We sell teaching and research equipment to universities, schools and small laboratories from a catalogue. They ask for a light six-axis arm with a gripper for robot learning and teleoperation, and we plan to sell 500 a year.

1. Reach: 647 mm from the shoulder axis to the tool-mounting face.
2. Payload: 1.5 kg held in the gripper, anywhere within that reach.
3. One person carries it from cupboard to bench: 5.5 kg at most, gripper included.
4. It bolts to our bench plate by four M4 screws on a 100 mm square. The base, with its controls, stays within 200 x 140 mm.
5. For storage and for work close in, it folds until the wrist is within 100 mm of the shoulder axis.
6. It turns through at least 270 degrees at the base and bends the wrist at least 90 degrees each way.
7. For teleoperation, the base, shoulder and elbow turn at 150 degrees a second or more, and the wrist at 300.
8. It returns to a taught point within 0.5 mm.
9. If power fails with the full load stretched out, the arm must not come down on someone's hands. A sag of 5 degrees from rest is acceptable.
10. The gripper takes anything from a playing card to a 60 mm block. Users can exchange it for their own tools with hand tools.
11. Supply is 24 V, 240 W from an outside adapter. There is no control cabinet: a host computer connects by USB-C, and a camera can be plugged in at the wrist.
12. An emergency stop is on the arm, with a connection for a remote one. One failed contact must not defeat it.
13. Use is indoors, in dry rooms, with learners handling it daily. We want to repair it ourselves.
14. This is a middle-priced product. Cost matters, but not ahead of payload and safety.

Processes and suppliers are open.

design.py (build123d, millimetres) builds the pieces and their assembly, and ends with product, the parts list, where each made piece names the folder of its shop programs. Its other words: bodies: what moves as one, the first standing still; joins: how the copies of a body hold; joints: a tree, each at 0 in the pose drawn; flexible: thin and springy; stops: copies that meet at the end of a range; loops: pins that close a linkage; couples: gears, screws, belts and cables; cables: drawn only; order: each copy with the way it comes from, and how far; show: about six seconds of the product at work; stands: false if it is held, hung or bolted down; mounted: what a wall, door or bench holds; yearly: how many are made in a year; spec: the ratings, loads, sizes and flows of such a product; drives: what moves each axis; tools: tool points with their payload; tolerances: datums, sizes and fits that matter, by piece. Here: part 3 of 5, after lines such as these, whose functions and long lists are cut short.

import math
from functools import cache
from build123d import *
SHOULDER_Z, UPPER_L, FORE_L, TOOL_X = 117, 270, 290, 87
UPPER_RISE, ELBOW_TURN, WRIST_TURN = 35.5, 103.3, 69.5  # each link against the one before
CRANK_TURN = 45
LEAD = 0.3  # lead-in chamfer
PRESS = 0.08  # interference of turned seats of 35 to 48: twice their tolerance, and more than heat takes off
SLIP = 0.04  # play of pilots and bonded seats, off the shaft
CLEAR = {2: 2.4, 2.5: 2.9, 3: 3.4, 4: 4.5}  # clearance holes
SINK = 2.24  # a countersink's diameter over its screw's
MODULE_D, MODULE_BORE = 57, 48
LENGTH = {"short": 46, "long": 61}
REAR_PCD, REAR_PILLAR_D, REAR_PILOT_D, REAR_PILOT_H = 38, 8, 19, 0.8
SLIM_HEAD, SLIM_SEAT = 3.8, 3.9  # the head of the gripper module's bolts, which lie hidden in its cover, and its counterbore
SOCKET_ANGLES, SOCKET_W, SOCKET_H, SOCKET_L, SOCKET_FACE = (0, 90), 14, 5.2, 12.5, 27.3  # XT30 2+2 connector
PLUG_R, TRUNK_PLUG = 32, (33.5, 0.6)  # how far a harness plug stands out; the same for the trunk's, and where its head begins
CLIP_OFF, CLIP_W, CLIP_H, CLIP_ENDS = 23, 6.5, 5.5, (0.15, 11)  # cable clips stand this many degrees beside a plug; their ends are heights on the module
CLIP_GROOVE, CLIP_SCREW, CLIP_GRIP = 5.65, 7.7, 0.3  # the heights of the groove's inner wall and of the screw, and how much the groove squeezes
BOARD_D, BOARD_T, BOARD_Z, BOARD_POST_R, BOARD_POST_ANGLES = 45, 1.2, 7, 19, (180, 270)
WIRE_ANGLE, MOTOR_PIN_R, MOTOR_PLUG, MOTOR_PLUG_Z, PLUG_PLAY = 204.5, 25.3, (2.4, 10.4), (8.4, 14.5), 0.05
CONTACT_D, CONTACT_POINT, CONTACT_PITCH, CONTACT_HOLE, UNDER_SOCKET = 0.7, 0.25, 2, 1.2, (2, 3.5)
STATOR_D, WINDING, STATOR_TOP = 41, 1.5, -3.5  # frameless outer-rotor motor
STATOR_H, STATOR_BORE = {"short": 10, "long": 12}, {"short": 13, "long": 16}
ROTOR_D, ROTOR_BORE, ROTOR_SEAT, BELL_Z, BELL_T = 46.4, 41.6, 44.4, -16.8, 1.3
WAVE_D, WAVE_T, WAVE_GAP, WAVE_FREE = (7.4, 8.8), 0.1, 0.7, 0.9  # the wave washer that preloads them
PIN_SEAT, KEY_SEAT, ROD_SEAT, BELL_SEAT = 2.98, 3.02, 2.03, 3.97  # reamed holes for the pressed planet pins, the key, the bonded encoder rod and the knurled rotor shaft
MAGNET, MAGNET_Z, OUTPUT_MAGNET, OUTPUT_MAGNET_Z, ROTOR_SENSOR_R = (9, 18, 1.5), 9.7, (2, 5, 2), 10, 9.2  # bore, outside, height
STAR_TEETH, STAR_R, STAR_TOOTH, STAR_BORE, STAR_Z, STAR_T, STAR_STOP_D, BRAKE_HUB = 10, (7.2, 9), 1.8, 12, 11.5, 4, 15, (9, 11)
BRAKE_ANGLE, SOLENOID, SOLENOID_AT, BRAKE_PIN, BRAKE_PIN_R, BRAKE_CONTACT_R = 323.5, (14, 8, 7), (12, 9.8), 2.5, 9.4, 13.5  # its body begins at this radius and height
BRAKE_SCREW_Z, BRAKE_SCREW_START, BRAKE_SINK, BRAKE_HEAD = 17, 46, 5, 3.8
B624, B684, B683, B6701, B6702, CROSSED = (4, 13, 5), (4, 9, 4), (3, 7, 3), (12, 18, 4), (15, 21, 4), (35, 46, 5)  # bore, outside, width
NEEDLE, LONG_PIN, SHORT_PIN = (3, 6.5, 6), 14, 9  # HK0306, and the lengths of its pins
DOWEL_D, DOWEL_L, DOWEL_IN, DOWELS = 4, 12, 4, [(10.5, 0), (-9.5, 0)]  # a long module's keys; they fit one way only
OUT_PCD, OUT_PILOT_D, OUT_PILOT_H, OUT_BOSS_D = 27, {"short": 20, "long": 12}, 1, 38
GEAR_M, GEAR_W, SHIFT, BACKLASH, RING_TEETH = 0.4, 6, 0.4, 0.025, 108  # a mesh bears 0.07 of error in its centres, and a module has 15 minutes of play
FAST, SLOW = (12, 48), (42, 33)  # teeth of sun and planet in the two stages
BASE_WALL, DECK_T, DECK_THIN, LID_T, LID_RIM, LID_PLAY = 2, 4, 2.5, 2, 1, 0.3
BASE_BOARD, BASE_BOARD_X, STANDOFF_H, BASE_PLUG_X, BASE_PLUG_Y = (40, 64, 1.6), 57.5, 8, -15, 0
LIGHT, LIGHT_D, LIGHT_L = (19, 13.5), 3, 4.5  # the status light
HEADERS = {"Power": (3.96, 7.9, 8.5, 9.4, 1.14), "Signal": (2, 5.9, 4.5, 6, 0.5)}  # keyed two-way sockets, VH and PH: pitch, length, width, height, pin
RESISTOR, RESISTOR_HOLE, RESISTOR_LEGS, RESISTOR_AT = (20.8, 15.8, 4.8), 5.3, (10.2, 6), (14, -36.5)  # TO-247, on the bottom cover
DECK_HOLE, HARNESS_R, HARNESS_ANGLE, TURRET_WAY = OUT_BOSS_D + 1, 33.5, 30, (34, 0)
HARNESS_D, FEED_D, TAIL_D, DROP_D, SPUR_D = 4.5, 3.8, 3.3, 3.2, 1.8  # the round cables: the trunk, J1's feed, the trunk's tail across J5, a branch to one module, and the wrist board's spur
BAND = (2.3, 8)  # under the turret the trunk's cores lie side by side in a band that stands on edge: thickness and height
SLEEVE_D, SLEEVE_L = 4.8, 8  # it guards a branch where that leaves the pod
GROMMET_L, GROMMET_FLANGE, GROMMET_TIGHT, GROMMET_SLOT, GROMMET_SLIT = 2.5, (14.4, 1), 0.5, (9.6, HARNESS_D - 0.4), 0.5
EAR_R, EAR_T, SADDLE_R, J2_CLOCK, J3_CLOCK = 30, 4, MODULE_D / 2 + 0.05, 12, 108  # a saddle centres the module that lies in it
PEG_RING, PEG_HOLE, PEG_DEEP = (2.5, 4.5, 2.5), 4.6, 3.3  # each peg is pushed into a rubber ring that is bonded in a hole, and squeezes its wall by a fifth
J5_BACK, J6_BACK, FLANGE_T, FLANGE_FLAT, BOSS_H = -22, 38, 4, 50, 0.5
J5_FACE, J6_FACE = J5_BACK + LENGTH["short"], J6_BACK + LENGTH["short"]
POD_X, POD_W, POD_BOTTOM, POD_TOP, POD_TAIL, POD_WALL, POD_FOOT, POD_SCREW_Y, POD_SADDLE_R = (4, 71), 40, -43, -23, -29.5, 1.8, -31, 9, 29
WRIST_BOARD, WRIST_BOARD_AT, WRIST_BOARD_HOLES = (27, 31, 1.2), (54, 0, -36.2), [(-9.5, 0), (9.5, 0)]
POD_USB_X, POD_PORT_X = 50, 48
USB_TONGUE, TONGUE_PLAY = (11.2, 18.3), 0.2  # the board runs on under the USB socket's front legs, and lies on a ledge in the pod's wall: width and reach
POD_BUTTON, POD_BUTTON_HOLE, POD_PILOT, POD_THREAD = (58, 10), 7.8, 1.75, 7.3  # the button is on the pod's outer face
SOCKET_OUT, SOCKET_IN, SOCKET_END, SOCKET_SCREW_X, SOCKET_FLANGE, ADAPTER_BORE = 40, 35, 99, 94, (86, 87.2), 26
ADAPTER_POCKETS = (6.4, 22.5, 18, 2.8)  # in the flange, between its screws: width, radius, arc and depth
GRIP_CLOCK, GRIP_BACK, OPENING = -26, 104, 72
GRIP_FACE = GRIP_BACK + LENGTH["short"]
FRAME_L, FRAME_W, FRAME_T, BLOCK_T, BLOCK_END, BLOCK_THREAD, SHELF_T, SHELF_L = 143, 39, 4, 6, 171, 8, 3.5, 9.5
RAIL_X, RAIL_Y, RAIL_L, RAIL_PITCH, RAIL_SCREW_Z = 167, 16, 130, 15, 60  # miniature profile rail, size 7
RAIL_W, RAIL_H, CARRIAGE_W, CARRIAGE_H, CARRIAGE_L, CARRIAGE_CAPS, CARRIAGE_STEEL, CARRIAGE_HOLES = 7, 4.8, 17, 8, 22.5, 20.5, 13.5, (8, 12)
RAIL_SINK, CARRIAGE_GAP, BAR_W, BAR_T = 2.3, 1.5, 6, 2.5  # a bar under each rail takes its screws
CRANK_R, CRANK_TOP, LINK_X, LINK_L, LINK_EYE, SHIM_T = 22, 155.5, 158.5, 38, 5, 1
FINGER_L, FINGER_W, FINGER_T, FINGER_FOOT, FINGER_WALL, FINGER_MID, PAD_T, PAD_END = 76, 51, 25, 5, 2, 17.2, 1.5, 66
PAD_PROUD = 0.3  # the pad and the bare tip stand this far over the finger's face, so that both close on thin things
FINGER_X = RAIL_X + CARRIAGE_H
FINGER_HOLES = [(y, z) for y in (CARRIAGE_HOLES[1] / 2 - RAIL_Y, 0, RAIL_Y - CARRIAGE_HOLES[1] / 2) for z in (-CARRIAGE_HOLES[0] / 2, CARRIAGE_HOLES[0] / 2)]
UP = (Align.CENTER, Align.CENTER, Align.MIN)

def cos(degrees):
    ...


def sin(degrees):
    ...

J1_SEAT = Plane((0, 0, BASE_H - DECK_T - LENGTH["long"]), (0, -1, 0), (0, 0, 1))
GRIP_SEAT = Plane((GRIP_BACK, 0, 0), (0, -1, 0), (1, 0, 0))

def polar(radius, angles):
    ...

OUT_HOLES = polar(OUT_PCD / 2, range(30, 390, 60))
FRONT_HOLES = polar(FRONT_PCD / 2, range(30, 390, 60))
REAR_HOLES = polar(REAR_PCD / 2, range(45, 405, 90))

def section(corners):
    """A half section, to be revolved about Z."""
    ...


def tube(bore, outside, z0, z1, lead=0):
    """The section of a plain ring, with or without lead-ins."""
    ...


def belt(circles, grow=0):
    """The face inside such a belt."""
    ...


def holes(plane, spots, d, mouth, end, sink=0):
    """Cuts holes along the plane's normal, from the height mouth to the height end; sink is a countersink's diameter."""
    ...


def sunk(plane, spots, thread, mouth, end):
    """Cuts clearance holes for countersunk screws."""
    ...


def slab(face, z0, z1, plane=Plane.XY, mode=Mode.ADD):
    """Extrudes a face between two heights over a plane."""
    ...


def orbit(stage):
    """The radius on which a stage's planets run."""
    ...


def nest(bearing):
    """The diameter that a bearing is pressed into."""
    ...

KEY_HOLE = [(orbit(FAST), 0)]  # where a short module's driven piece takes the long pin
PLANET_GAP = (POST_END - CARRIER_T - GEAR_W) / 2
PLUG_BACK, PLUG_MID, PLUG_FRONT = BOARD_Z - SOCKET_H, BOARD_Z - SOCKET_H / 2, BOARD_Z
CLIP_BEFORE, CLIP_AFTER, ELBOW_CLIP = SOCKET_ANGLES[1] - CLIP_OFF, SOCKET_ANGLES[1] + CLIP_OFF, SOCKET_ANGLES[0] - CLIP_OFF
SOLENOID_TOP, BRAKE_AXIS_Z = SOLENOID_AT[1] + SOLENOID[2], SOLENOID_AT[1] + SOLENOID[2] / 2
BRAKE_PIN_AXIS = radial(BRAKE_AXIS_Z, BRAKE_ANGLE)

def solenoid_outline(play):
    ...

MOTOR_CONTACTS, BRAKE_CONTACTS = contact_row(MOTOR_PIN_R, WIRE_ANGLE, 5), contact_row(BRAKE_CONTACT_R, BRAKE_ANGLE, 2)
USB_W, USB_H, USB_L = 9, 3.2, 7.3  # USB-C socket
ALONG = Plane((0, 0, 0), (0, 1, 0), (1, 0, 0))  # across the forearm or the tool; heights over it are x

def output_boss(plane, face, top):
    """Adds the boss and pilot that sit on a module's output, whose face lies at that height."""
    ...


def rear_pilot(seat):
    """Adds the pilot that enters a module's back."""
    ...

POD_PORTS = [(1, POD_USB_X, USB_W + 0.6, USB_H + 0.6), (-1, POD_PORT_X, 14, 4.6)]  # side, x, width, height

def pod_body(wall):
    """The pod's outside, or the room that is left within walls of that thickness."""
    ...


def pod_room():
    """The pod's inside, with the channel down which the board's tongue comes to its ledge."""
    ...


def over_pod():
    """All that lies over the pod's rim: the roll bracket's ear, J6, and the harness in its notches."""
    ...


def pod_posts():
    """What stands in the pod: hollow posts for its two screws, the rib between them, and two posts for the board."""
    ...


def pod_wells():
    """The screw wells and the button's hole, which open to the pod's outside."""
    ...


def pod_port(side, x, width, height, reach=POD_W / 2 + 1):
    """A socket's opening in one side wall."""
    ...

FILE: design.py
def make_pod():
    with BuildPart() as pod:
        add(pod_body(0))
        add([over_pod(), pod_room()], mode=Mode.SUBTRACT)
        add(pod_posts())
        holes(Plane.XY, [(WRIST_BOARD_AT[0] + x, y) for x, y in WRIST_BOARD_HOLES], POD_PILOT, WRIST_BOARD_AT[2], POD_BOTTOM + 0.9)
        add([*pod_wells(), *[pod_port(*port) for port in POD_PORTS]], mode=Mode.SUBTRACT)
    return pod.part


def make_wrist_board():
    with BuildPart() as board:
        with BuildSketch() as outline:
            Rectangle(*WRIST_BOARD[:2])
            with Locations((POD_USB_X - WRIST_BOARD_AT[0], 0)):
                Rectangle(*USB_TONGUE, align=(Align.CENTER, Align.MIN))
            fillet([v for v in outline.vertices() if v.Y > 0 and abs(v.X) < WRIST_BOARD[0] / 2 - 0.1], 0.8)
        extrude(amount=WRIST_BOARD[2])
        holes(Plane.XY, WRIST_BOARD_HOLES, 2.4, WRIST_BOARD[2], 0)
    return board.part


def side_planes(x):
    """Planes whose normals point out through the four sides of the tool socket."""
    return [Plane((x, 0, 0), (1, 0, 0), (0, cos(a), sin(a))) for a in range(0, 360, 90)]


def square(size, radius):
    with BuildSketch() as face:
        RectangleRounded(size, size, radius)
    return face.sketch


def make_tool_socket():
    with BuildPart() as socket:
        slab(square(SOCKET_OUT, 5.5), SOCKET_FLANGE[0], SOCKET_END, ALONG)
        slab(square(SOCKET_OUT + 2, 6.5), *SOCKET_FLANGE, ALONG)
        output_boss(ALONG, J6_FACE, TOOL_X)
        slab(square(SOCKET_IN, 3.2), TOOL_X, SOCKET_END, ALONG, Mode.SUBTRACT)
        chamfer(socket.faces().sort_by(Axis.X)[-1].inner_wires()[0].edges(), 0.5)
        holes(ALONG, [(0, 0)], 17, TOOL_X, J6_FACE - OUT_PILOT_H)
        sunk(ALONG, OUT_HOLES, 3, TOOL_X, J6_FACE)
        holes(ALONG, KEY_HOLE, KEY_SEAT, J6_FACE, TOOL_X)
        for plane in side_planes(SOCKET_SCREW_X):
            sunk(plane, [(0, 0)], 3, SOCKET_OUT / 2, SOCKET_IN / 2)
    return socket.part


# ================================================================ gripper
SCREW_ROOM = 7.2  # a notch that lets a countersunk M3 pass
ADAPTER_SEAT = GRIP_SEAT.rotated((GRIP_CLOCK, 0, 0))


def adapter_spigot():
    return square(SOCKET_IN - 0.1, 3.6)


def make_gripper_adapter():
    with BuildPart() as adapter:
        slab(adapter_spigot(), TOOL_X, GRIP_BACK - FLANGE_T, ALONG)
        chamfer(adapter.faces().sort_by(Axis.X)[0].edges(), 0.5)
        slab(Face(Wire.make_circle(MODULE_D / 2)), GRIP_BACK - FLANGE_T, GRIP_BACK, ALONG)
        rear_pilot(ADAPTER_SEAT)
        holes(ALONG, [(0, 0)], ADAPTER_BORE, TOOL_X, GRIP_BACK - 2)
        holes(ALONG, [(0, 0)], 15, TOOL_X, GRIP_BACK + REAR_PILOT_H)
        width, radius, arc, deep = ADAPTER_POCKETS
        with BuildSketch(ADAPTER_SEAT):
            for angle in range(0, 360, 90):
                SlotArc(CenterArc((0, 0), radius, angle - arc, 2 * arc), width)
        extrude(amount=-deep, mode=Mode.SUBTRACT)
        holes(ADAPTER_SEAT, REAR_HOLES, SCREW_ROOM, TOOL_X - GRIP_BACK, -FLANGE_T)
        sunk(ADAPTER_SEAT, REAR_HOLES, 3, -FLANGE_T, 0)
        for plane in side_planes(SOCKET_SCREW_X):
            holes(plane, [(0, 0)], 3, SOCKET_IN / 2, ADAPTER_BORE / 2 - 1)
    return adapter.part


BLOCK_SCREWS = [(y, (FRAME_L - BLOCK_T) / 2) for y in (-12, 12)]
PLATE_SCREWS = [(y, side * z) for y, z in BLOCK_SCREWS for side in (-1, 1)]
RAIL_SCREWS = [(side * RAIL_Y, RAIL_SCREW_Z) for side in (-1, 1)]
RAIL_ENDS, RAIL_HOLES = [(-RAIL_SCREW_Z, 0), (RAIL_SCREW_Z, 0)], [(z, 0) for z in range(RAIL_PITCH - RAIL_SCREW_Z, RAIL_SCREW_Z, RAIL_PITCH)]
SHELF_X = RAIL_X - BAR_T


def make_gripper_plate():
    with BuildPart() as plate:
        with BuildSketch(ALONG.offset(GRIP_FACE)):
            RectangleRounded(FRAME_W, FRAME_L, 2)
            Circle(EAR_R)
        extrude(amount=FRAME_T)
        holes(ALONG, [(0, 0)], DECK_HOLE, GRIP_FACE + FRAME_T, GRIP_FACE)
        with BuildSketch(ALONG.offset(GRIP_FACE + FRAME_T)):  # pockets under the rails
            with GridLocations(1, 96, 1, 2):
                RectangleRounded(FRAME_W - 7, 31, 5.2)
        extrude(amount=1.2 - FRAME_T, mode=Mode.SUBTRACT)
        sunk(GRIP_SEAT, FRONT_HOLES, 3, LENGTH["short"] + FRAME_T, LENGTH["short"])
        sunk(ALONG, PLATE_SCREWS, 2.5, GRIP_FACE, GRIP_FACE + FRAME_T)
    return plate.part


def make_end_block():
    """Stands on the plate's end, carries both rails on its shelves and stops the carriages."""
    inner = FRAME_L / 2 - BLOCK_T
    with BuildPart() as block:
        with BuildSketch(ALONG.offset(GRIP_FACE + FRAME_T)) as wall:
            with Locations((0, inner)):
                Rectangle(FRAME_W, BLOCK_T, align=(Align.CENTER, Align.MIN))
            fillet(wall.vertices().group_by(Axis.Y)[-1], 2)
        extrude(amount=BLOCK_END - GRIP_FACE - FRAME_T)
        with BuildSketch(ALONG.offset(SHELF_X)):
            with Locations([(side * (FRAME_W - SHELF_L) / 2, inner) for side in (-1, 1)]):
                Rectangle(SHELF_L, SHELF_L, align=(Align.CENTER, Align.MAX))
        extrude(amount=-SHELF_T)
        holes(ALONG, RAIL_SCREWS, 2, SHELF_X, SHELF_X - SHELF_T)
        holes(ALONG, BLOCK_SCREWS, 2.5, GRIP_FACE + FRAME_T, GRIP_FACE + FRAME_T + BLOCK_THREAD)
    return block.part


def bar_outline():
    with BuildSketch() as outline:
        Rectangle(RAIL_L, BAR_W)
    return outline.sketch


def make_rail_bar():
    with BuildPart() as bar:
        slab(bar_outline(), 0, BAR_T)
        holes(Plane.XY, RAIL_HOLES, 2, BAR_T, 0)
        holes(Plane.XY, RAIL_ENDS, CLEAR[2], BAR_T, 0)
    return bar.part


CRANK_PINS = [(side * CRANK_R, 0) for side in (-1, 1)]
EYE_BOSS = 4.4  # bears on a 683 bearing's inner ring


def make_crank():
    with BuildPart() as crank:
        output_boss(ALONG, GRIP_FACE, CRANK_TOP)
        with BuildSketch(ALONG.offset(GRIP_FACE + FRAME_T + 0.5)):
            SlotCenterToCenter(2 * CRANK_R, 7)
        extrude(amount=LINK_X - GRIP_FACE - FRAME_T - 1)
        with BuildSketch(ALONG.offset(LINK_X)):
            with Locations(CRANK_PINS):
                Circle(EYE_BOSS / 2)
        extrude(amount=-1)
        holes(ALONG, OUT_HOLES, SCREW_ROOM, LINK_X, CRANK_TOP)
        sunk(ALONG, OUT_HOLES, 3, CRANK_TOP, GRIP_FACE)
        holes(ALONG, [(0, 0)], 16, GRIP_FACE - OUT_PILOT_H, LINK_X)
        holes(ALONG, KEY_HOLE, KEY_SEAT, GRIP_FACE, LINK_X)
        holes(ALONG, CRANK_PINS, 3, LINK_X, GRIP_FACE + FRAME_T + 0.5)
    return crank.part


LINK_OUTLINE = [(0, 0, LINK_EYE), (LINK_L / 2, -32.6, -30), (LINK_L, 0, LINK_EYE), (LINK_L / 2, 32.6, -30)]
LINK_EYES = [(0, 0), (LINK_L, 0)]


def make_gripper_link():
    with BuildPart() as link:
        slab(belt(LINK_OUTLINE), 0, B683[2])
        holes(Plane.XY, LINK_EYES, nest(B683), B683[2], 0, B683[1] + 2 * LEAD)
    return link.part


LUG_HOLES = [spot for spot in FINGER_HOLES if spot[0] == 0]


def make_finger_lug():
    """Reaches back from a finger, between the carriages, to its link. The origin lies on the link's pin."""
    back = LINK_X + B683[2]
    with BuildPart() as lug:
        slab(square(13, 2), back + 0.5, FINGER_X, ALONG)
        slab(Face(Wire.make_circle(EYE_BOSS / 2)), back, back + 0.5, ALONG)
        holes(ALONG, [(0, 0)], 3, back, back + 8)
        holes(ALONG, LUG_HOLES, 2, FINGER_X, FINGER_X - 6)
    return lug.part


FINGER_TIP, FINGER_BOSS, FINGER_BOSS_D = (3.5, 2.2), 5.2, 6.6
# Each screw clamps a steel sleeve, not the nylon; under the sleeve's flange the full grip leaves 11 MPa
LIMITER_D, LIMITER_FLANGE, LIMITER_HOLE = 3.4, (6, 0.6), 3.6


def finger_half_width(x):
    return FINGER_W / 2 + (FINGER_TIP[0] - FINGER_W) / 2 * max(x - FINGER_FOOT, 0) / (FINGER_L - FINGER_FOOT)


def pad_outline(grow):
    inset = 1.2 - grow
    return Face(Wire.make_polygon([(x, side * (finger_half_width(x) - inset * 1.05)) for side, run in ((-1, (inset, FINGER_FOOT, PAD_END + grow)), (1, (PAD_END + grow, FINGER_FOOT, inset)))
                                   for x in run]))


def make_finger():
    """A hollow pyramid, open at its back. x = 0 is its foot, z = 0 the gripping face."""
    with BuildPart() as finger:
        for x, width, thick in ((0, FINGER_W, FINGER_T), (FINGER_FOOT, FINGER_W, FINGER_T), (FINGER_L, *FINGER_TIP)):
            with BuildSketch(ALONG.offset(x)):
                RectangleRounded(width, thick, min(1.5, thick / 3), align=(Align.CENTER, Align.MIN))
        loft(ruled=True)
        with BuildSketch(Plane.XY.offset(PAD_T + FINGER_WALL)) as hollow:
            Polygon(*[(x, side * (finger_half_width(x) - FINGER_WALL * 1.05)) for side, run in ((-1, (FINGER_FOOT - 1, FINGER_L - 4)), (1, (FINGER_L - 4, FINGER_FOOT - 1)))
                      for x in run], align=None)
            fillet(hollow.vertices().group_by(Axis.X)[0], 2)
        extrude(amount=FINGER_T, mode=Mode.SUBTRACT)
        with BuildSketch(ALONG):
            with Locations([(y, FINGER_MID + z) for y, z in FINGER_HOLES]):
                Circle(FINGER_BOSS_D / 2)
        extrude(amount=FINGER_BOSS)
        holes(ALONG, [(y, FINGER_MID + z) for y, z in FINGER_HOLES], LIMITER_HOLE, FINGER_BOSS, 0)
        with BuildSketch(Plane.XY.offset(-PAD_PROUD)):  # the land on the tip
            Polygon(*[(x, side * (finger_half_width(x) - 0.8)) for side, run in ((-1, (PAD_END + 0.2, FINGER_L)), (1, (FINGER_L, PAD_END + 0.2))) for x in run], align=None)
        extrude(amount=2 * PAD_PROUD)
        slab(pad_outline(0.2), 0, PAD_T - PAD_PROUD, mode=Mode.SUBTRACT)
    return finger.part


def make_finger_pad():
    with BuildPart() as pad:
        slab(pad_outline(0), 0, PAD_T)
    return pad.part


# ================================================================ bought parts
CAP_HEADS = {2: (3.8, 1.5), 2.5: (4.5, 2), 3: (5.5, 2.5)}  # ISO 4762: head, key
SUNK_KEYS = {2: 1.3, 2.5: 1.5, 3: 2}  # ISO 10642
BUTTON_KEYS = {3: 2, 4: 2.5}  # ISO 7380
BRAKE_SCREW_L = 6
PAN_HEADS = {2: (4, 1.6), 2.2: (4.2, 1.8), 3: (5.6, 2.4)}  # ISO 7045 and ISO 7049: across, high


def turned(corners):
    with BuildPart() as part:
        revolve(section(corners), Axis.Z)
    return part.part


def socket_screw(d, length, head, key, deep):
    """head: its section from the shank to the rim of its top."""
    top = head[-1][1]
    with BuildPart() as screw:
        revolve(section([(0, -length), (d / 2, -length, d / 10), *head, (0, top)]), Axis.Z)
        with BuildSketch(Plane.XY.offset(top)):
            RegularPolygon(key / 2, 6, major_radius=False)
        extrude(amount=-deep, mode=Mode.SUBTRACT)
    return screw.part


def make_cap_screw(d, length):
    head, key = CAP_HEADS[d]
    return socket_screw(d, length, [(d / 2, 0), (head / 2, 0), (head / 2, d, d / 12)], key, 0.55 * d)


def make_countersunk_screw(d, length):
    return socket_screw(d, length, [(d / 2, (d - SINK * d) / 2), (SINK * d / 2, 0)], SUNK_KEYS[d], 0.42 * d)


def make_button_screw(d, length):
    return socket_screw(d, length, [(d / 2, 0), (0.95 * d, 0), (0.95 * d, 0.1 * d), (0.8 * d, 0.3 * d), (0.6 * d, 0.46 * d), (0.42 * d, 0.55 * d)], BUTTON_KEYS[d], 0.35 * d)


def make_slim_bolt(length):
    return socket_screw(2.5, length, [(1.25, 0), (SLIM_HEAD / 2, 0), (SLIM_HEAD / 2, 2.5, 0.2)], 2, 1.4)


def cross_screw(d, length, head, deep):
    top = head[-1][1]
    with BuildPart() as screw:
        revolve(section([(0, -length), (d / 2, -length, d / 8), *head, (0, top)]), Axis.Z)
        with BuildSketch(Plane.XY.offset(top)):
            Rectangle(d, d / 4)
            Rectangle(d / 4, d)
        extrude(amount=-deep, mode=Mode.SUBTRACT)
    return screw.part


def make_pan_screw(d, length):
    head, high = PAN_HEADS[d]
    return cross_screw(d, length, [(d / 2, 0), (head / 2, 0), (head / 2, high, high / 2)], 0.6 * high)


def make_brake_screw():
    """ISO 7046, M2."""
    return cross_screw(2, BRAKE_SCREW_L, [(1, 1 - BRAKE_HEAD / 2), (BRAKE_HEAD / 2, 0)], 0.7)


def make_nut():
    """ISO 4032, M3."""
    return make_panel_nut(3, 5.5, 2.4)


def make_pin(d, length):
    return turned(tube(0, d, 0, length, d / 10))


def make_dowel():
    """Its outer end is tapped for a puller."""
    with BuildPart() as dowel:
        revolve(section(tube(0, DOWEL_D, 0, DOWEL_L, 0.4)), Axis.Z)
        holes(Plane.XY, [(0, 0)], 2.5, DOWEL_L, DOWEL_L / 2)
    return dowel.part


def race(size, share=0.32):
    """The diameter at which a bearing's inner ring ends."""
    return size[0] + share * (size[1] - size[0])


def make_inner_ring(size, share=0.32):
    return turned(tube(size[0], race(size, share), 0, size[2]))


def make_outer_ring(size, share=0.32):
    return turned(tube(race(size, share) + 0.4, size[1], 0, size[2]))


def make_needle_bearing():
    return turned(tube(NEEDLE[0] + 0.02, NEEDLE[1] + 0.02, 0, NEEDLE[2]))


def make_wave_washer():
    """Three waves, drawn at their free height."""
    wave = (WAVE_FREE - WAVE_T) / 2
    rims = [Edge.make_spline([(d / 2 * cos(a), d / 2 * sin(a), wave * (1 + cos(3 * a))) for a in range(0, 360, 10)], periodic=True) for d in WAVE_D]
    with BuildPart() as washer:
        extrude(Face.make_surface_from_curves(*rims), amount=WAVE_T, dir=(0, 0, 1))
    return washer.part


def make_shim():
    return turned(tube(B683[0] + 0.05, race(B683), 0, SHIM_T))


SLOTS, POLES, YOKE_D, SHOE_T = 18, 20, 23, 1


@cache
def make_stator(size):
    with BuildPart() as stack:
        with BuildSketch():
            Circle(STATOR_D / 2)
            Circle(STATOR_D / 2 - SHOE_T, mode=Mode.SUBTRACT)
            with PolarLocations(STATOR_D / 2, SLOTS, 180 / SLOTS):
                Rectangle(4 * SHOE_T, 1.4, mode=Mode.SUBTRACT)
            with PolarLocations((YOKE_D + STATOR_D - SHOE_T) / 4, SLOTS):
                Rectangle((STATOR_D - YOKE_D) / 2, 2.2)
            Circle(YOKE_D / 2)
            Circle(STATOR_BORE[size] / 2, mode=Mode.SUBTRACT)
        extrude(amount=-STATOR_H[size])
    return stack.part


def make_winding(size):
    with BuildPart() as coils:
        with BuildSketch(Plane.XY.offset(WINDING)):
            with PolarLocations((YOKE_D + STATOR_D) / 4 - 0.2, SLOTS):
                Rectangle(6.6, 4.2)
        extrude(amount=-STATOR_H[size] - 2 * WINDING)
        revolve(section(tube(YOKE_D, YOKE_D + 2.6, 0.2, 1.2)), Axis.Z)  # the joins between the coils
        add(make_stator(size), mode=Mode.SUBTRACT)
    return coils.part


def make_rotor(size):
    with BuildPart() as ring:
        with BuildSketch(Plane.XY.offset(STATOR_TOP)):
            Circle(ROTOR_SEAT / 2 + 0.2)
            Circle(ROTOR_BORE / 2, mode=Mode.SUBTRACT)
            with PolarLocations(ROTOR_SEAT / 2, POLES):
                Rectangle(4, 1.2, mode=Mode.SUBTRACT)
        extrude(amount=-STATOR_H[size])
        revolve(section(tube(ROTOR_SEAT, ROTOR_D, BELL_Z, STATOR_TOP)), Axis.Z)
    return ring.part


CONTACT_END, PIN_GUIDE = BOARD_Z - UNDER_SOCKET[1] + 0.5, 5


def contact_pins(spots, top):
    add([Pos(x, y) * Solid.revolve(section(tube(0, CONTACT_D, CONTACT_END, top, CONTACT_POINT)), 360, Axis.Z) for x, y in spots])


def make_brake_body():
    """The solenoid with its two terminal pins; its coil and spring are not drawn."""
    with BuildPart() as solenoid:
        slab(solenoid_outline(0), SOLENOID_AT[1], SOLENOID_TOP)
        holes(BRAKE_PIN_AXIS, [(0, 0)], BRAKE_PIN, SOLENOID_AT[0], SOLENOID_AT[0] + PIN_GUIDE)
        contact_pins(BRAKE_CONTACTS, SOLENOID_AT[1] + 1)
    return solenoid.part


def make_brake_pin():
    return turned(tube(0, BRAKE_PIN - SLIP, BRAKE_PIN_R, SOLENOID_AT[0] + PIN_GUIDE, 0.2))


def make_tolerance_ring():
    return turned(tube(BRAKE_HUB[1] - SLIP, STAR_BORE + SLIP, 0, STAR_T))


def make_rotor_magnet():
    return turned(tube(*MAGNET[:2], 0, MAGNET[2]))


def make_output_magnet():
    return turned(tube(OUTPUT_MAGNET[0] + SLIP, OUTPUT_MAGNET[1], 0, OUTPUT_MAGNET[2]))


def make_motor_plug():
    """Bonded on the floor of its pocket in the housing, so that it mates as the module is closed."""
    with BuildPart() as plug:
        with BuildSketch(Plane.XY.offset(MOTOR_PLUG_Z[0])):
            with Locations(polar(MOTOR_PIN_R, [WIRE_ANGLE])):
                SlotOverall(*MOTOR_PLUG[::-1], rotation=WIRE_ANGLE + 90)
        extrude(amount=MOTOR_PLUG_Z[1] - MOTOR_PLUG_Z[0])
        holes(Plane.XY, MOTOR_CONTACTS, CONTACT_D, *MOTOR_PLUG_Z)
    return plug.part


def make_motor_pins():
    with BuildPart() as pins:
        contact_pins(MOTOR_CONTACTS, MOTOR_PLUG_Z[1])
    return pins.part


def make_under_socket(radius, angle, spots):
    """Hangs under the driver board, and is entered through it, by a funnel for each pin."""
    with BuildPart() as socket:
        with BuildSketch(Plane.XY.offset(BOARD_Z)):
            with Locations(polar(radius, [angle])):
                RectangleRounded(UNDER_SOCKET[0], CONTACT_PITCH * len(spots), 0.5, rotation=angle)
        extrude(amount=-UNDER_SOCKET[1])
        holes(Plane.XY, spots, CONTACT_D, BOARD_Z, CONTACT_END - 0.2, CONTACT_HOLE + 0.1)
    return socket.part


def header_mouth(kind, tight=0):
    """The keyed outline of a two-way plug's nose."""
    _, length, width, *_ = HEADERS[kind]
    with BuildSketch() as mouth:
        Rectangle(length - 1.2 + tight, width - 1.2 + tight)
        chamfer(mouth.vertices().group_by(Axis.Y)[0], 0.8)
    return mouth.sketch


def header_pins(kind):
    return [(side * HEADERS[kind][0] / 2, 0) for side in (-1, 1)]


HEADER_FLOOR, HEADER_GRIP = 1.5, 2  # and how far a plug stands out of its socket


def make_header(kind):
    _, length, width, high, pin = HEADERS[kind]
    with BuildPart() as socket:
        Box(length, width, high, align=UP)
        slab(header_mouth(kind), HEADER_FLOOR, high, mode=Mode.SUBTRACT)
        with Locations(header_pins(kind)):
            Cylinder(pin / 2, high - 1, align=UP)
    return socket.part


def make_header_plug(kind):
    _, length, width, high, pin = HEADERS[kind]
    with BuildPart() as plug:
        with Locations((0, 0, high)):
            Box(length, width, HEADER_GRIP, align=UP)
        slab(header_mouth(kind, SLIP), HEADER_FLOOR + 0.2, high)
        holes(Plane.XY, header_pins(kind), pin, HEADER_FLOOR, high)
    return plug.part


RESISTOR_END = RESISTOR[0] - RESISTOR_HOLE + RESISTOR_LEGS[1]  # from its hole to its legs' ends


def make_brake_resistor():
    with BuildPart() as resistor:
        with Locations((-RESISTOR_HOLE, 0)):
            Box(*RESISTOR, align=(Align.MIN, Align.CENTER, Align.MIN))
        with Locations([(RESISTOR_END, side * RESISTOR_LEGS[0] / 2, RESISTOR[2] / 2) for side in (-1, 1)]):
            Box(RESISTOR_LEGS[1], 1.5, 0.8, align=(Align.MAX, Align.CENTER, Align.CENTER))
        holes(Plane.XY, [(0, 0)], 3.6, RESISTOR[2], 0)
    return resistor.part


# XT30 2+2: x = 0 at the socket's mouth, z = 0 on its back. Each contact: y, z, diameter
CONTACTS = [(-4.2, SOCKET_H / 2, 2), (0.8, SOCKET_H / 2, 2), (4.6, SOCKET_H / 2 - 1, 0.8), (4.6, SOCKET_H / 2 + 1, 0.8)]
MOUTH_DEEP = 5.5


def socket_mouth(tight=0):
    """The keyed outline of the plug's nose."""
    with BuildSketch() as mouth:
        with Locations((0, SOCKET_H / 2)):
            Rectangle(SOCKET_W - 1.4 + tight, SOCKET_H - 1.2 + tight)
        chamfer(mouth.vertices().group_by(Axis.X)[0], 1)
    return mouth.sketch


def make_bus_socket():
    with BuildPart() as shell:
        Box(SOCKET_L, SOCKET_W, SOCKET_H, align=(Align.MAX, Align.CENTER, Align.MIN))
        slab(socket_mouth(), 0, -MOUTH_DEEP, ALONG, Mode.SUBTRACT)
        for y, z, d in CONTACTS:
            holes(ALONG, [(y, z)], d, -MOUTH_DEEP, 1 - SOCKET_L)
    return shell.part


def make_bus_contacts():
    with BuildPart() as contacts:
        with BuildSketch(ALONG.offset(1 - SOCKET_L)):
            for y, z, d in CONTACTS:
                with Locations((y, z)):
                    Circle(d / 2)
        extrude(amount=SOCKET_L - 1.6)
    return contacts.part


def make_bus_plug(trunk=False):
    """The trunk's plug has a larger head moulded on."""
    with BuildPart() as plug:
        with BuildSketch():
            Rectangle(PLUG_R, SOCKET_W, align=(Align.MIN, Align.CENTER))
            with Locations((-SOCKET_FACE, 0)):
                Circle(PLUG_R, mode=Mode.INTERSECT)
        extrude(amount=SOCKET_H)
        if trunk:
            with BuildSketch(Plane.XY.offset(SOCKET_H)):
                Rectangle(PLUG_R, SOCKET_W, align=(Align.MIN, Align.CENTER))
                with Locations((-SOCKET_FACE, 0)):
                    Circle(TRUNK_PLUG[0], mode=Mode.INTERSECT)
                    Circle(MODULE_D / 2 + 0.2, mode=Mode.SUBTRACT)
            extrude(amount=TRUNK_PLUG[1] - PLUG_FRONT)
        slab(socket_mouth(0.04), 0, 0.3 - MOUTH_DEEP, ALONG)
        for y, z, d in CONTACTS:
            holes(ALONG, [(y, z)], d, -MOUTH_DEEP, 0)
    return plug.part


def make_usb_socket():
    with BuildPart() as shell:
        with BuildSketch(ALONG):
            with Locations((0, USB_H / 2)):
                RectangleRounded(USB_W, USB_H, 1.3)
        extrude(amount=-USB_L)
        with BuildSketch(ALONG):
            with Locations((0, USB_H / 2)):
                RectangleRounded(8.34, 2.56, 1.1)
                Rectangle(6.7, 0.7, mode=Mode.SUBTRACT)
        extrude(amount=-6.2, mode=Mode.SUBTRACT)
    return shell.part


def make_tool_port():
    with BuildPart() as shell:
        Box(7, 13, 4, align=(Align.MAX, Align.CENTER, Align.MIN))
        with BuildSketch(ALONG):
            with Locations((0, 2)):
                Rectangle(11.8, 2.9)
                with GridLocations(2.5, 1, 4, 1):
                    Rectangle(0.64, 0.64, mode=Mode.SUBTRACT)
        extrude(amount=-5, mode=Mode.SUBTRACT)
    return shell.part


BUTTON_BODY, BUTTON_STEM = (6, 6, 3.5), (3.5, 7)  # tactile switch 6 x 6 x 7: z = 0 on the board


def make_wrist_switch():
    with BuildPart() as switch:
        Box(*BUTTON_BODY, align=UP)
    return switch.part


def make_wrist_switch_button():
    return turned([(0, BUTTON_BODY[2]), (BUTTON_STEM[0] / 2, BUTTON_BODY[2]), (BUTTON_STEM[0] / 2, BUTTON_STEM[1], LEAD), (0, BUTTON_STEM[1])])

def make_limiter():
    flange, top = LIMITER_FLANGE[0] / 2, FINGER_BOSS + LIMITER_FLANGE[1]
    return turned([(CLEAR[2] / 2, 0), (LIMITER_D / 2, 0), (LIMITER_D / 2, FINGER_BOSS), (flange, FINGER_BOSS), (flange, top), (CLEAR[2] / 2, top)])


def make_peg_ring():
    """It is bonded flush with the mouth of its hole."""
    return turned(tube(*PEG_RING[:2], 0, PEG_RING[2]))


IN_LINE = {"fuse": (3.2, 7), "plug": (4, 9)}  # what sits in the wrist board's spur: diameter and length


def make_sleeve():
    return turned(tube(DROP_D, SLEEVE_D, 0, SLEEVE_L))


# Heat-shrink boots seal the harness's splices; their insides are not drawn
FORK_BOOT, TEE_BOOT, TEE_STUB, BAND_BOOT, BOOT_WALL = (10, 6, 13.5), (6, 9), (4.6, 5), 10, 0.35
TEE_LEG_END = TEE_BOOT[1] / 2 + CLIP_W


def make_flat_boot(length, width, height):
    with BuildPart() as boot:
        Box(length, width, height, align=(Align.MIN, Align.CENTER, Align.CENTER))
        fillet(boot.edges().filter_by(Axis.X), 1.5)
    return boot.part


def make_band_boot():
    """Where the round trunk opens into the band. It is bonded by its flat side, z = 0."""
    with BuildPart() as boot:
        for x, sizes in ((0, (HARNESS_D, HARNESS_D)), (BAND_BOOT, BAND)):
            with BuildSketch(ALONG.offset(x)):
                RectangleRounded(*[size + 2 * BOOT_WALL for size in sizes], 1, align=(Align.CENTER, Align.MIN))
        loft(ruled=True)
    return boot.part


def make_tee_boot():
    """Its leg over the trunk's tail is as thick as the trunk, and lies under a clip."""
    with BuildPart() as boot:
        Cylinder(TEE_BOOT[0] / 2, TEE_BOOT[1], rotation=(0, 90, 0))
        Cylinder(HARNESS_D / 2, TEE_LEG_END, rotation=(0, 90, 0), align=UP)
        Cylinder(TEE_STUB[0] / 2, TEE_STUB[1], rotation=(-90, 0, 0), align=UP)
    return boot.part


def make_in_line(kind):
    """Moulded on the spur; its inside is not drawn."""
    d, length = IN_LINE[kind]
    return turned(tube(SPUR_D, d, 0, length, LEAD))


def make_light_pipe():
    tight = (LIGHT_D + PRESS) / 2
    return turned([(0, -LIGHT_L), (tight, -LIGHT_L, LEAD), (tight, 0), (2, 0), (2, 0.8, 0.5), (0, 0.8)])


# Panel connectors and 16 mm panel switches: z = 0 on the panel's front. The inlet is an M12 T-coded plug (IEC 61076-2-111), the remote stop's an M8 A-coded socket (IEC 61076-2-104)
INLET_PINS, INLET_BACK, INLET_CUP, INLET_FLANGE, INLET_TOP, INLET_NUT_H = polar(2.9, range(45, 405, 90)), 9, 4, (18, 4), 14, 2.8
REMOTE_PINS, REMOTE_BACK, REMOTE_CUP, REMOTE_FLANGE, REMOTE_DEEP, REMOTE_NUT_H = polar(1.75, range(45, 405, 90)), 12, 3, (13, 3), 4, 2.5
SWITCH_DEEP, SWITCH_TAB = 26, 7


def make_inlet_shell():
    flats, high = INLET_FLANGE
    with BuildPart() as shell:
        add(make_panel_nut(12, flats, high))
        revolve(section([(5, -INLET_BACK), (8, -INLET_BACK, LEAD), (8, 0), (6, 0), (6, INLET_TOP, 0.4), (5, INLET_TOP)]), Axis.Z)
        with Locations((0, 4.8, high)):  # the key
            Box(1.4, 1.4, INLET_TOP - high - 1, align=UP)
    return shell.part


def make_insert(d, back, top, spots, pin):
    with BuildPart() as insert:
        revolve(section(tube(0, d, -back, top)), Axis.Z)
        holes(Plane.XY, spots, pin, top, -back)
    return insert.part


def make_contacts(spots, d, low, top):
    with BuildPart() as pins:
        add([Pos(x, y) * Solid.revolve(section(tube(0, d, low, top, d / 8)), 360, Axis.Z) for x, y in spots])
    return pins.part


def make_remote_socket():
    flange, high = REMOTE_FLANGE
    return turned([(4, -REMOTE_BACK), (5, -REMOTE_BACK, LEAD), (5, 0), (flange / 2, 0), (flange / 2, high, 0.4), (4, high)])


def make_remote_bridge():
    """It closes both channels while no remote stop is plugged in. Its pins, and the insert that they enter, are not drawn."""
    high = REMOTE_FLANGE[1]
    return turned([(0, high), (2.8, high), (2.8, 0.5 - REMOTE_DEEP), (4, 0.5 - REMOTE_DEEP, LEAD), (4, high), (5, high), (5, high + 9, 1), (0, high + 9)])


def make_panel_nut(d, flats, high):
    with BuildPart() as nut:
        with BuildSketch():
            RegularPolygon(flats / 2, 6, major_radius=False)
            Circle(d / 2, mode=Mode.SUBTRACT)
        extrude(amount=high)
    return nut.part


def make_switch_body():
    with BuildPart() as body:
        revolve(section([(0, -SWITCH_DEEP), (7, -SWITCH_DEEP), (7, -15), (8, -15), (8, 0), (9, 0), (9, 2, 0.8), (6.1, 2), (6.1, 0.3), (6.7, 0.3), (6.7, -0.5), (0, -0.5)]), Axis.Z)
        with Locations([(x, 0, -SWITCH_DEEP - SWITCH_TAB) for x in (-4, 4)]):
            Box(0.5, 2.8, SWITCH_TAB, align=UP)
    return body.part


def make_switch_button():
    return turned([(0, -0.5), (6.6, -0.5), (6.6, 0.3), (6, 0.3), (6, 2.3, 0.25), (0, 2.3)])


# Emergency stop for a 16 mm hole: z = 0 on the panel's front
STOP_COLLAR, STOP_NECK, STOP_STEM, STOP_HEAD, STOP_RISE, STOP_NUT_H, STOP_DEEP, STOP_TAB = (20, 10), 9.5, 13.1, (30, 14), 32, 4, 28, 6
STOP_TABS = [(x, y) for x in (-4.4, 4.4) for y in (-6.7, 6.7)]


def make_stop_body():
    (collar, high), stem = STOP_COLLAR, STOP_STEM / 2 + 0.15
    return turned([(0, -STOP_NECK), (8, -STOP_NECK), (8, 0), (collar / 2, 0), (collar / 2, high, 0.8), (stem, high), (stem, 0), (0, 0)])


def make_stop_button():
    d, high = STOP_HEAD
    with BuildPart() as head:
        with Locations((0, 0, STOP_RISE - high)):
            Cylinder(d / 2, high, align=UP)
        fillet(head.edges().group_by(Axis.Z)[-1], high / 2)
        fillet(head.edges().group_by(Axis.Z)[0], 1.5)
        with Locations((0, 0, STOP_COLLAR[1] - 0.8)):
            Cylinder(STOP_STEM / 2, STOP_RISE - high, align=UP)
    return head.part


def make_stop_contacts():
    with BuildPart() as contacts:
        slab(square(STOP_COLLAR[0], 2), -STOP_NECK, -STOP_NECK - 6)
        with Locations([(x, 0, -STOP_DEEP) for x, y in STOP_TABS if y > 0]):
            Box(8.5, 17.8, STOP_DEEP - STOP_NECK - 6, align=UP)
        with Locations([(x, y, -STOP_DEEP - STOP_TAB) for x, y in STOP_TABS]):
            Box(2.8, 0.5, STOP_TAB, align=UP)
    return contacts.part


def make_standoff():
    with BuildPart() as standoff:
        with BuildSketch():
            RegularPolygon(5.5 / 2, 6, major_radius=False)
            Circle(1.5, mode=Mode.SUBTRACT)
        extrude(amount=STANDOFF_H)
    return standoff.part


STUD_H = J1_SEAT.origin.Z - LID_T


def make_stud_standoff():
    with BuildPart() as standoff:
        with BuildSketch():
            RegularPolygon(5.5 / 2, 6, major_radius=False)
        extrude(amount=STUD_H)
        revolve(section([(0, -6), (1.5, -6, LEAD), (1.5, 0), (0, 0)]), Axis.Z)
        holes(Plane.XY, [(0, 0)], 3, STUD_H, 1.5)
    return standoff.part


def rail_outline(play):
    """The section of a size 7 miniature profile rail, across X."""
    w, waist, h = RAIL_W / 2 + play, 2.9 + play, RAIL_H
    half = [(w, -play), (w, 0.45 * h), (waist, 0.58 * h), (waist, 0.68 * h), (w, 0.8 * h), (w, h - 0.25 + play), (w - 0.25, h + play)]
    return Face(Wire.make_polygon(half + [(-y, z) for y, z in reversed(half)]))


def make_rail():
    with BuildPart() as rail:
        slab(rail_outline(0), -RAIL_L / 2, RAIL_L / 2, ALONG)
        with Locations((0, 0, RAIL_H)):
            with GridLocations(RAIL_PITCH, 1, 2 * RAIL_SCREW_Z // RAIL_PITCH + 1, 1):
                CounterBoreHole(CLEAR[2] / 2, 2.1, RAIL_SINK)
    return rail.part


CARRIAGE_SPOTS = [(a * CARRIAGE_HOLES[0] / 2, b * CARRIAGE_HOLES[1] / 2) for a in (-1, 1) for b in (-1, 1)]
CAP_SCREW_D, CAP_SCREW_IN, CAP_SCREWS = 1.4, CARRIAGE_STEEL / 2 - 2, [(y, CARRIAGE_H - 4.6) for y in (-6.2, 6.2)]  # they hold the end caps, and reach in this far from the middle


def make_carriage():
    with BuildPart() as block:
        with Locations((0, 0, CARRIAGE_GAP)):
            Box(CARRIAGE_STEEL, CARRIAGE_W, CARRIAGE_H - CARRIAGE_GAP, align=UP)
        slab(rail_outline(0.05), -CARRIAGE_L, CARRIAGE_L, ALONG, Mode.SUBTRACT)
        holes(Plane.XY, CARRIAGE_SPOTS, 2, CARRIAGE_H, CARRIAGE_H - 2.5)
        holes(ALONG, CAP_SCREWS, CAP_SCREW_D, -CARRIAGE_L, CARRIAGE_L)
    return block.part


def make_carriage_ends(inner, outer):
    """What lies on both ends of a carriage between those lengths: the caps that turn the balls round, or the seals."""
    with BuildPart() as caps:
        with Locations((0, 0, CARRIAGE_GAP)):
            Box(outer, CARRIAGE_W - 0.5, CARRIAGE_H - CARRIAGE_GAP - 0.3, align=UP)
            Box(inner, CARRIAGE_W, CARRIAGE_H, align=UP, mode=Mode.SUBTRACT)
        slab(rail_outline(0.15), -CARRIAGE_L, CARRIAGE_L, ALONG, Mode.SUBTRACT)
        holes(ALONG, CAP_SCREWS, CAP_SCREW_D + 0.1, -CARRIAGE_L, CARRIAGE_L)
    return caps.part


def make_carriage_screws():
    screw = cross_screw(CAP_SCREW_D, CARRIAGE_L / 2 - CAP_SCREW_IN, [(CAP_SCREW_D / 2, 0), (1.2, 0), (1.2, 0.5, 0.2)], 0.4)
    with BuildPart() as four:
        add([Rot(Z=turn) * ALONG.offset(CARRIAGE_L / 2).location * Pos(spot) * screw for turn in (0, 180) for spot in CAP_SCREWS])
    return four.part


# ================================================================ where everything lies, what holds it, and the order of assembly
PLACES, BODIES, JOINS, JOINTS, COUPLES, DRIVES, CABLES, ORDER, CARRIERS = {}, {"base": []}, [], [], [], [], [], [], {}

WORLD = Location()
UPPER = Plane((0, 0, SHOULDER_Z), (cos(UPPER_RISE), 0, sin(UPPER_RISE)), (0, -1, 0)).location
FORE = UPPER * Pos(UPPER_L, 0) * Rot(Z=ELBOW_TURN)
ROLL = FORE * Pos(FORE_L, 0)
PITCH = ROLL * Rot(Z=WRIST_TURN)
GRIP = PITCH * Rot(X=GRIP_CLOCK)
CRANK = GRIP * Rot(X=-CRANK_TURN)
FLIP = Rot(X=180)


def point(frame, *xyz):
    return [round(c, 4) for c in (frame * Pos(*xyz)).position]


def way(frame, *xyz):
    return [round(c, 6) for c in (frame * Pos(*xyz)).position - frame.position]


def put(name, body, place):
    """Places one copy and gives its name."""
    PLACES.setdefault(name, []).append(place)
    BODIES.setdefault(body, []).append(f"{name}-{len(PLACES[name])}")
    return BODIES[body][-1]


def copies(piece, name):
    return [(piece, place) for place in PLACES[name]]


def join(kind, held, *others):
    JOINS.extend([held, other, kind] for other in others)
    return held


def step(names, frame=None, side=1, travel=0):
    """These copies come along the frame's z axis, from that side."""
    names = [names] if isinstance(names, str) else names
    return {"put": names, "from": way(frame, 0, 0, side), "travel": travel} if travel else {"put": names}


def group(name, *steps):
    """Builds something aside, and gives the name by which it is put in."""
    ORDER.append({"group": name, "steps": list(steps)})
    return "@" + name


def screws(name, body, frame, spots, z, side=1, travel=30):
    """Places screws whose heads lie at the height z and face that side, and gives their step."""
    return step([put(name, body, frame * Pos(x, y, z) * Rot(X=90 - 90 * side)) for x, y in spots], frame, side, travel)


def bearing(name, place, inner_body, shaft, outer_body, housing):
    """Places both rings, each pressed in its seat if that is named."""
    rings = [put(name + " inner ring", inner_body, place), put(name + " outer ring", outer_body, place)]
    for ring, seat in zip(rings, (shaft, housing)):
        if seat:
            join("press", ring, seat)
    return rings


def hinge(name, on, moves, frame, axis, **more):
    JOINTS.append({"name": name, "type": "hinge", "on": on, "moves": moves, "at": point(frame, 0, 0, 0), "axis": axis, **more})


def planets(name, stage, angles, frame, turn, axis, carrier_body, carrier_joint, ring):
    """Places a stage's planets on their needle bearings, in mesh with the ring. Gives their copies and their groups."""
    wheels, groups = [], []
    for k, angle in enumerate(angles, 1):
        body, place = f"{name} {k}", frame * Rot(Z=turn + angle) * Pos(orbit(stage), 0, PLANET_GAP) * Rot(Z=-turn * RING_TEETH / stage[1])
        wheels.append(put("Fast planet" if stage == FAST else "Slow planet", body, place))
        groups.append(group(body, step(wheels[-1]), step(join("press", put("Needle bearing", body, place), wheels[-1]), frame, 1, 10)))
        hinge(body, carrier_body, body, place, axis)
        COUPLES.append({"follows": body, "drive": carrier_joint, "ratio": -RING_TEETH / stage[1], "between": [wheels[-1], ring], "planet": True})
    return wheels, groups


def bus_socket(body, place):
    contacts = put("Bus contacts", body, place)
    return [join("press", put("Bus socket", body, place), contacts), contacts]


def bus_plug(name, body, place, socket, *way_out):
    return {"put": [join("press", put(name, body, place), socket)], "path": [way(place, 8, 0, 0), *way_out]}


def cable_clip(name, body, place):
    return [step(put(name, body, place), place, 1, 8), screws("Countersunk screw M2x10", body, place, [(CLIP_SCREW, 0)], CLIP_H, 1, 14)]


def grommet(body, place, wall, *way_in):
    """Places a grommet in a wall. way_in: further moves, from in front of its hole outward."""
    return {"put": [join("press", put("Grommet", body, place), wall)], "path": [way(place, 0, 0, GROMMET_L + 1), *way_in]}


def pegged(name, body, frame, side, spots, holder):
    """Places a cover and the rubber rings that grip its pegs, and gives their steps."""
    rings = [join("glue", put("Peg ring", body, frame * Pos(x, y, side * (z - PEG_RING[2])) * Rot(X=90 - 90 * side)), holder) for x, y, z in spots]
    return [step(rings, frame, side, 30), step(join("press", put(name, body, frame), *rings), frame, side, 40)]


PLUGS = {"J1": {0: "Trunk plug", 1: "Bus plug"}, "J2": {1: "Trunk plug"}, "J3": {1: "Trunk plug", 0: "Trunk plug"}}  # by socket; the other modules have a branch in their second
CLIPS = {"J2": (CLIP_BEFORE, CLIP_AFTER), "J3": (ELBOW_CLIP,), "grip": (CLIP_AFTER,)}
REAR_COVERS = {"J2": "Clip rear cover", "J3": "Elbow rear cover", "J4": "Forearm rear cover", "grip": "Clip rear cover"}
FRONT_COVERS = {"J4": "Forearm front cover", "grip": "Gripper front cover"}
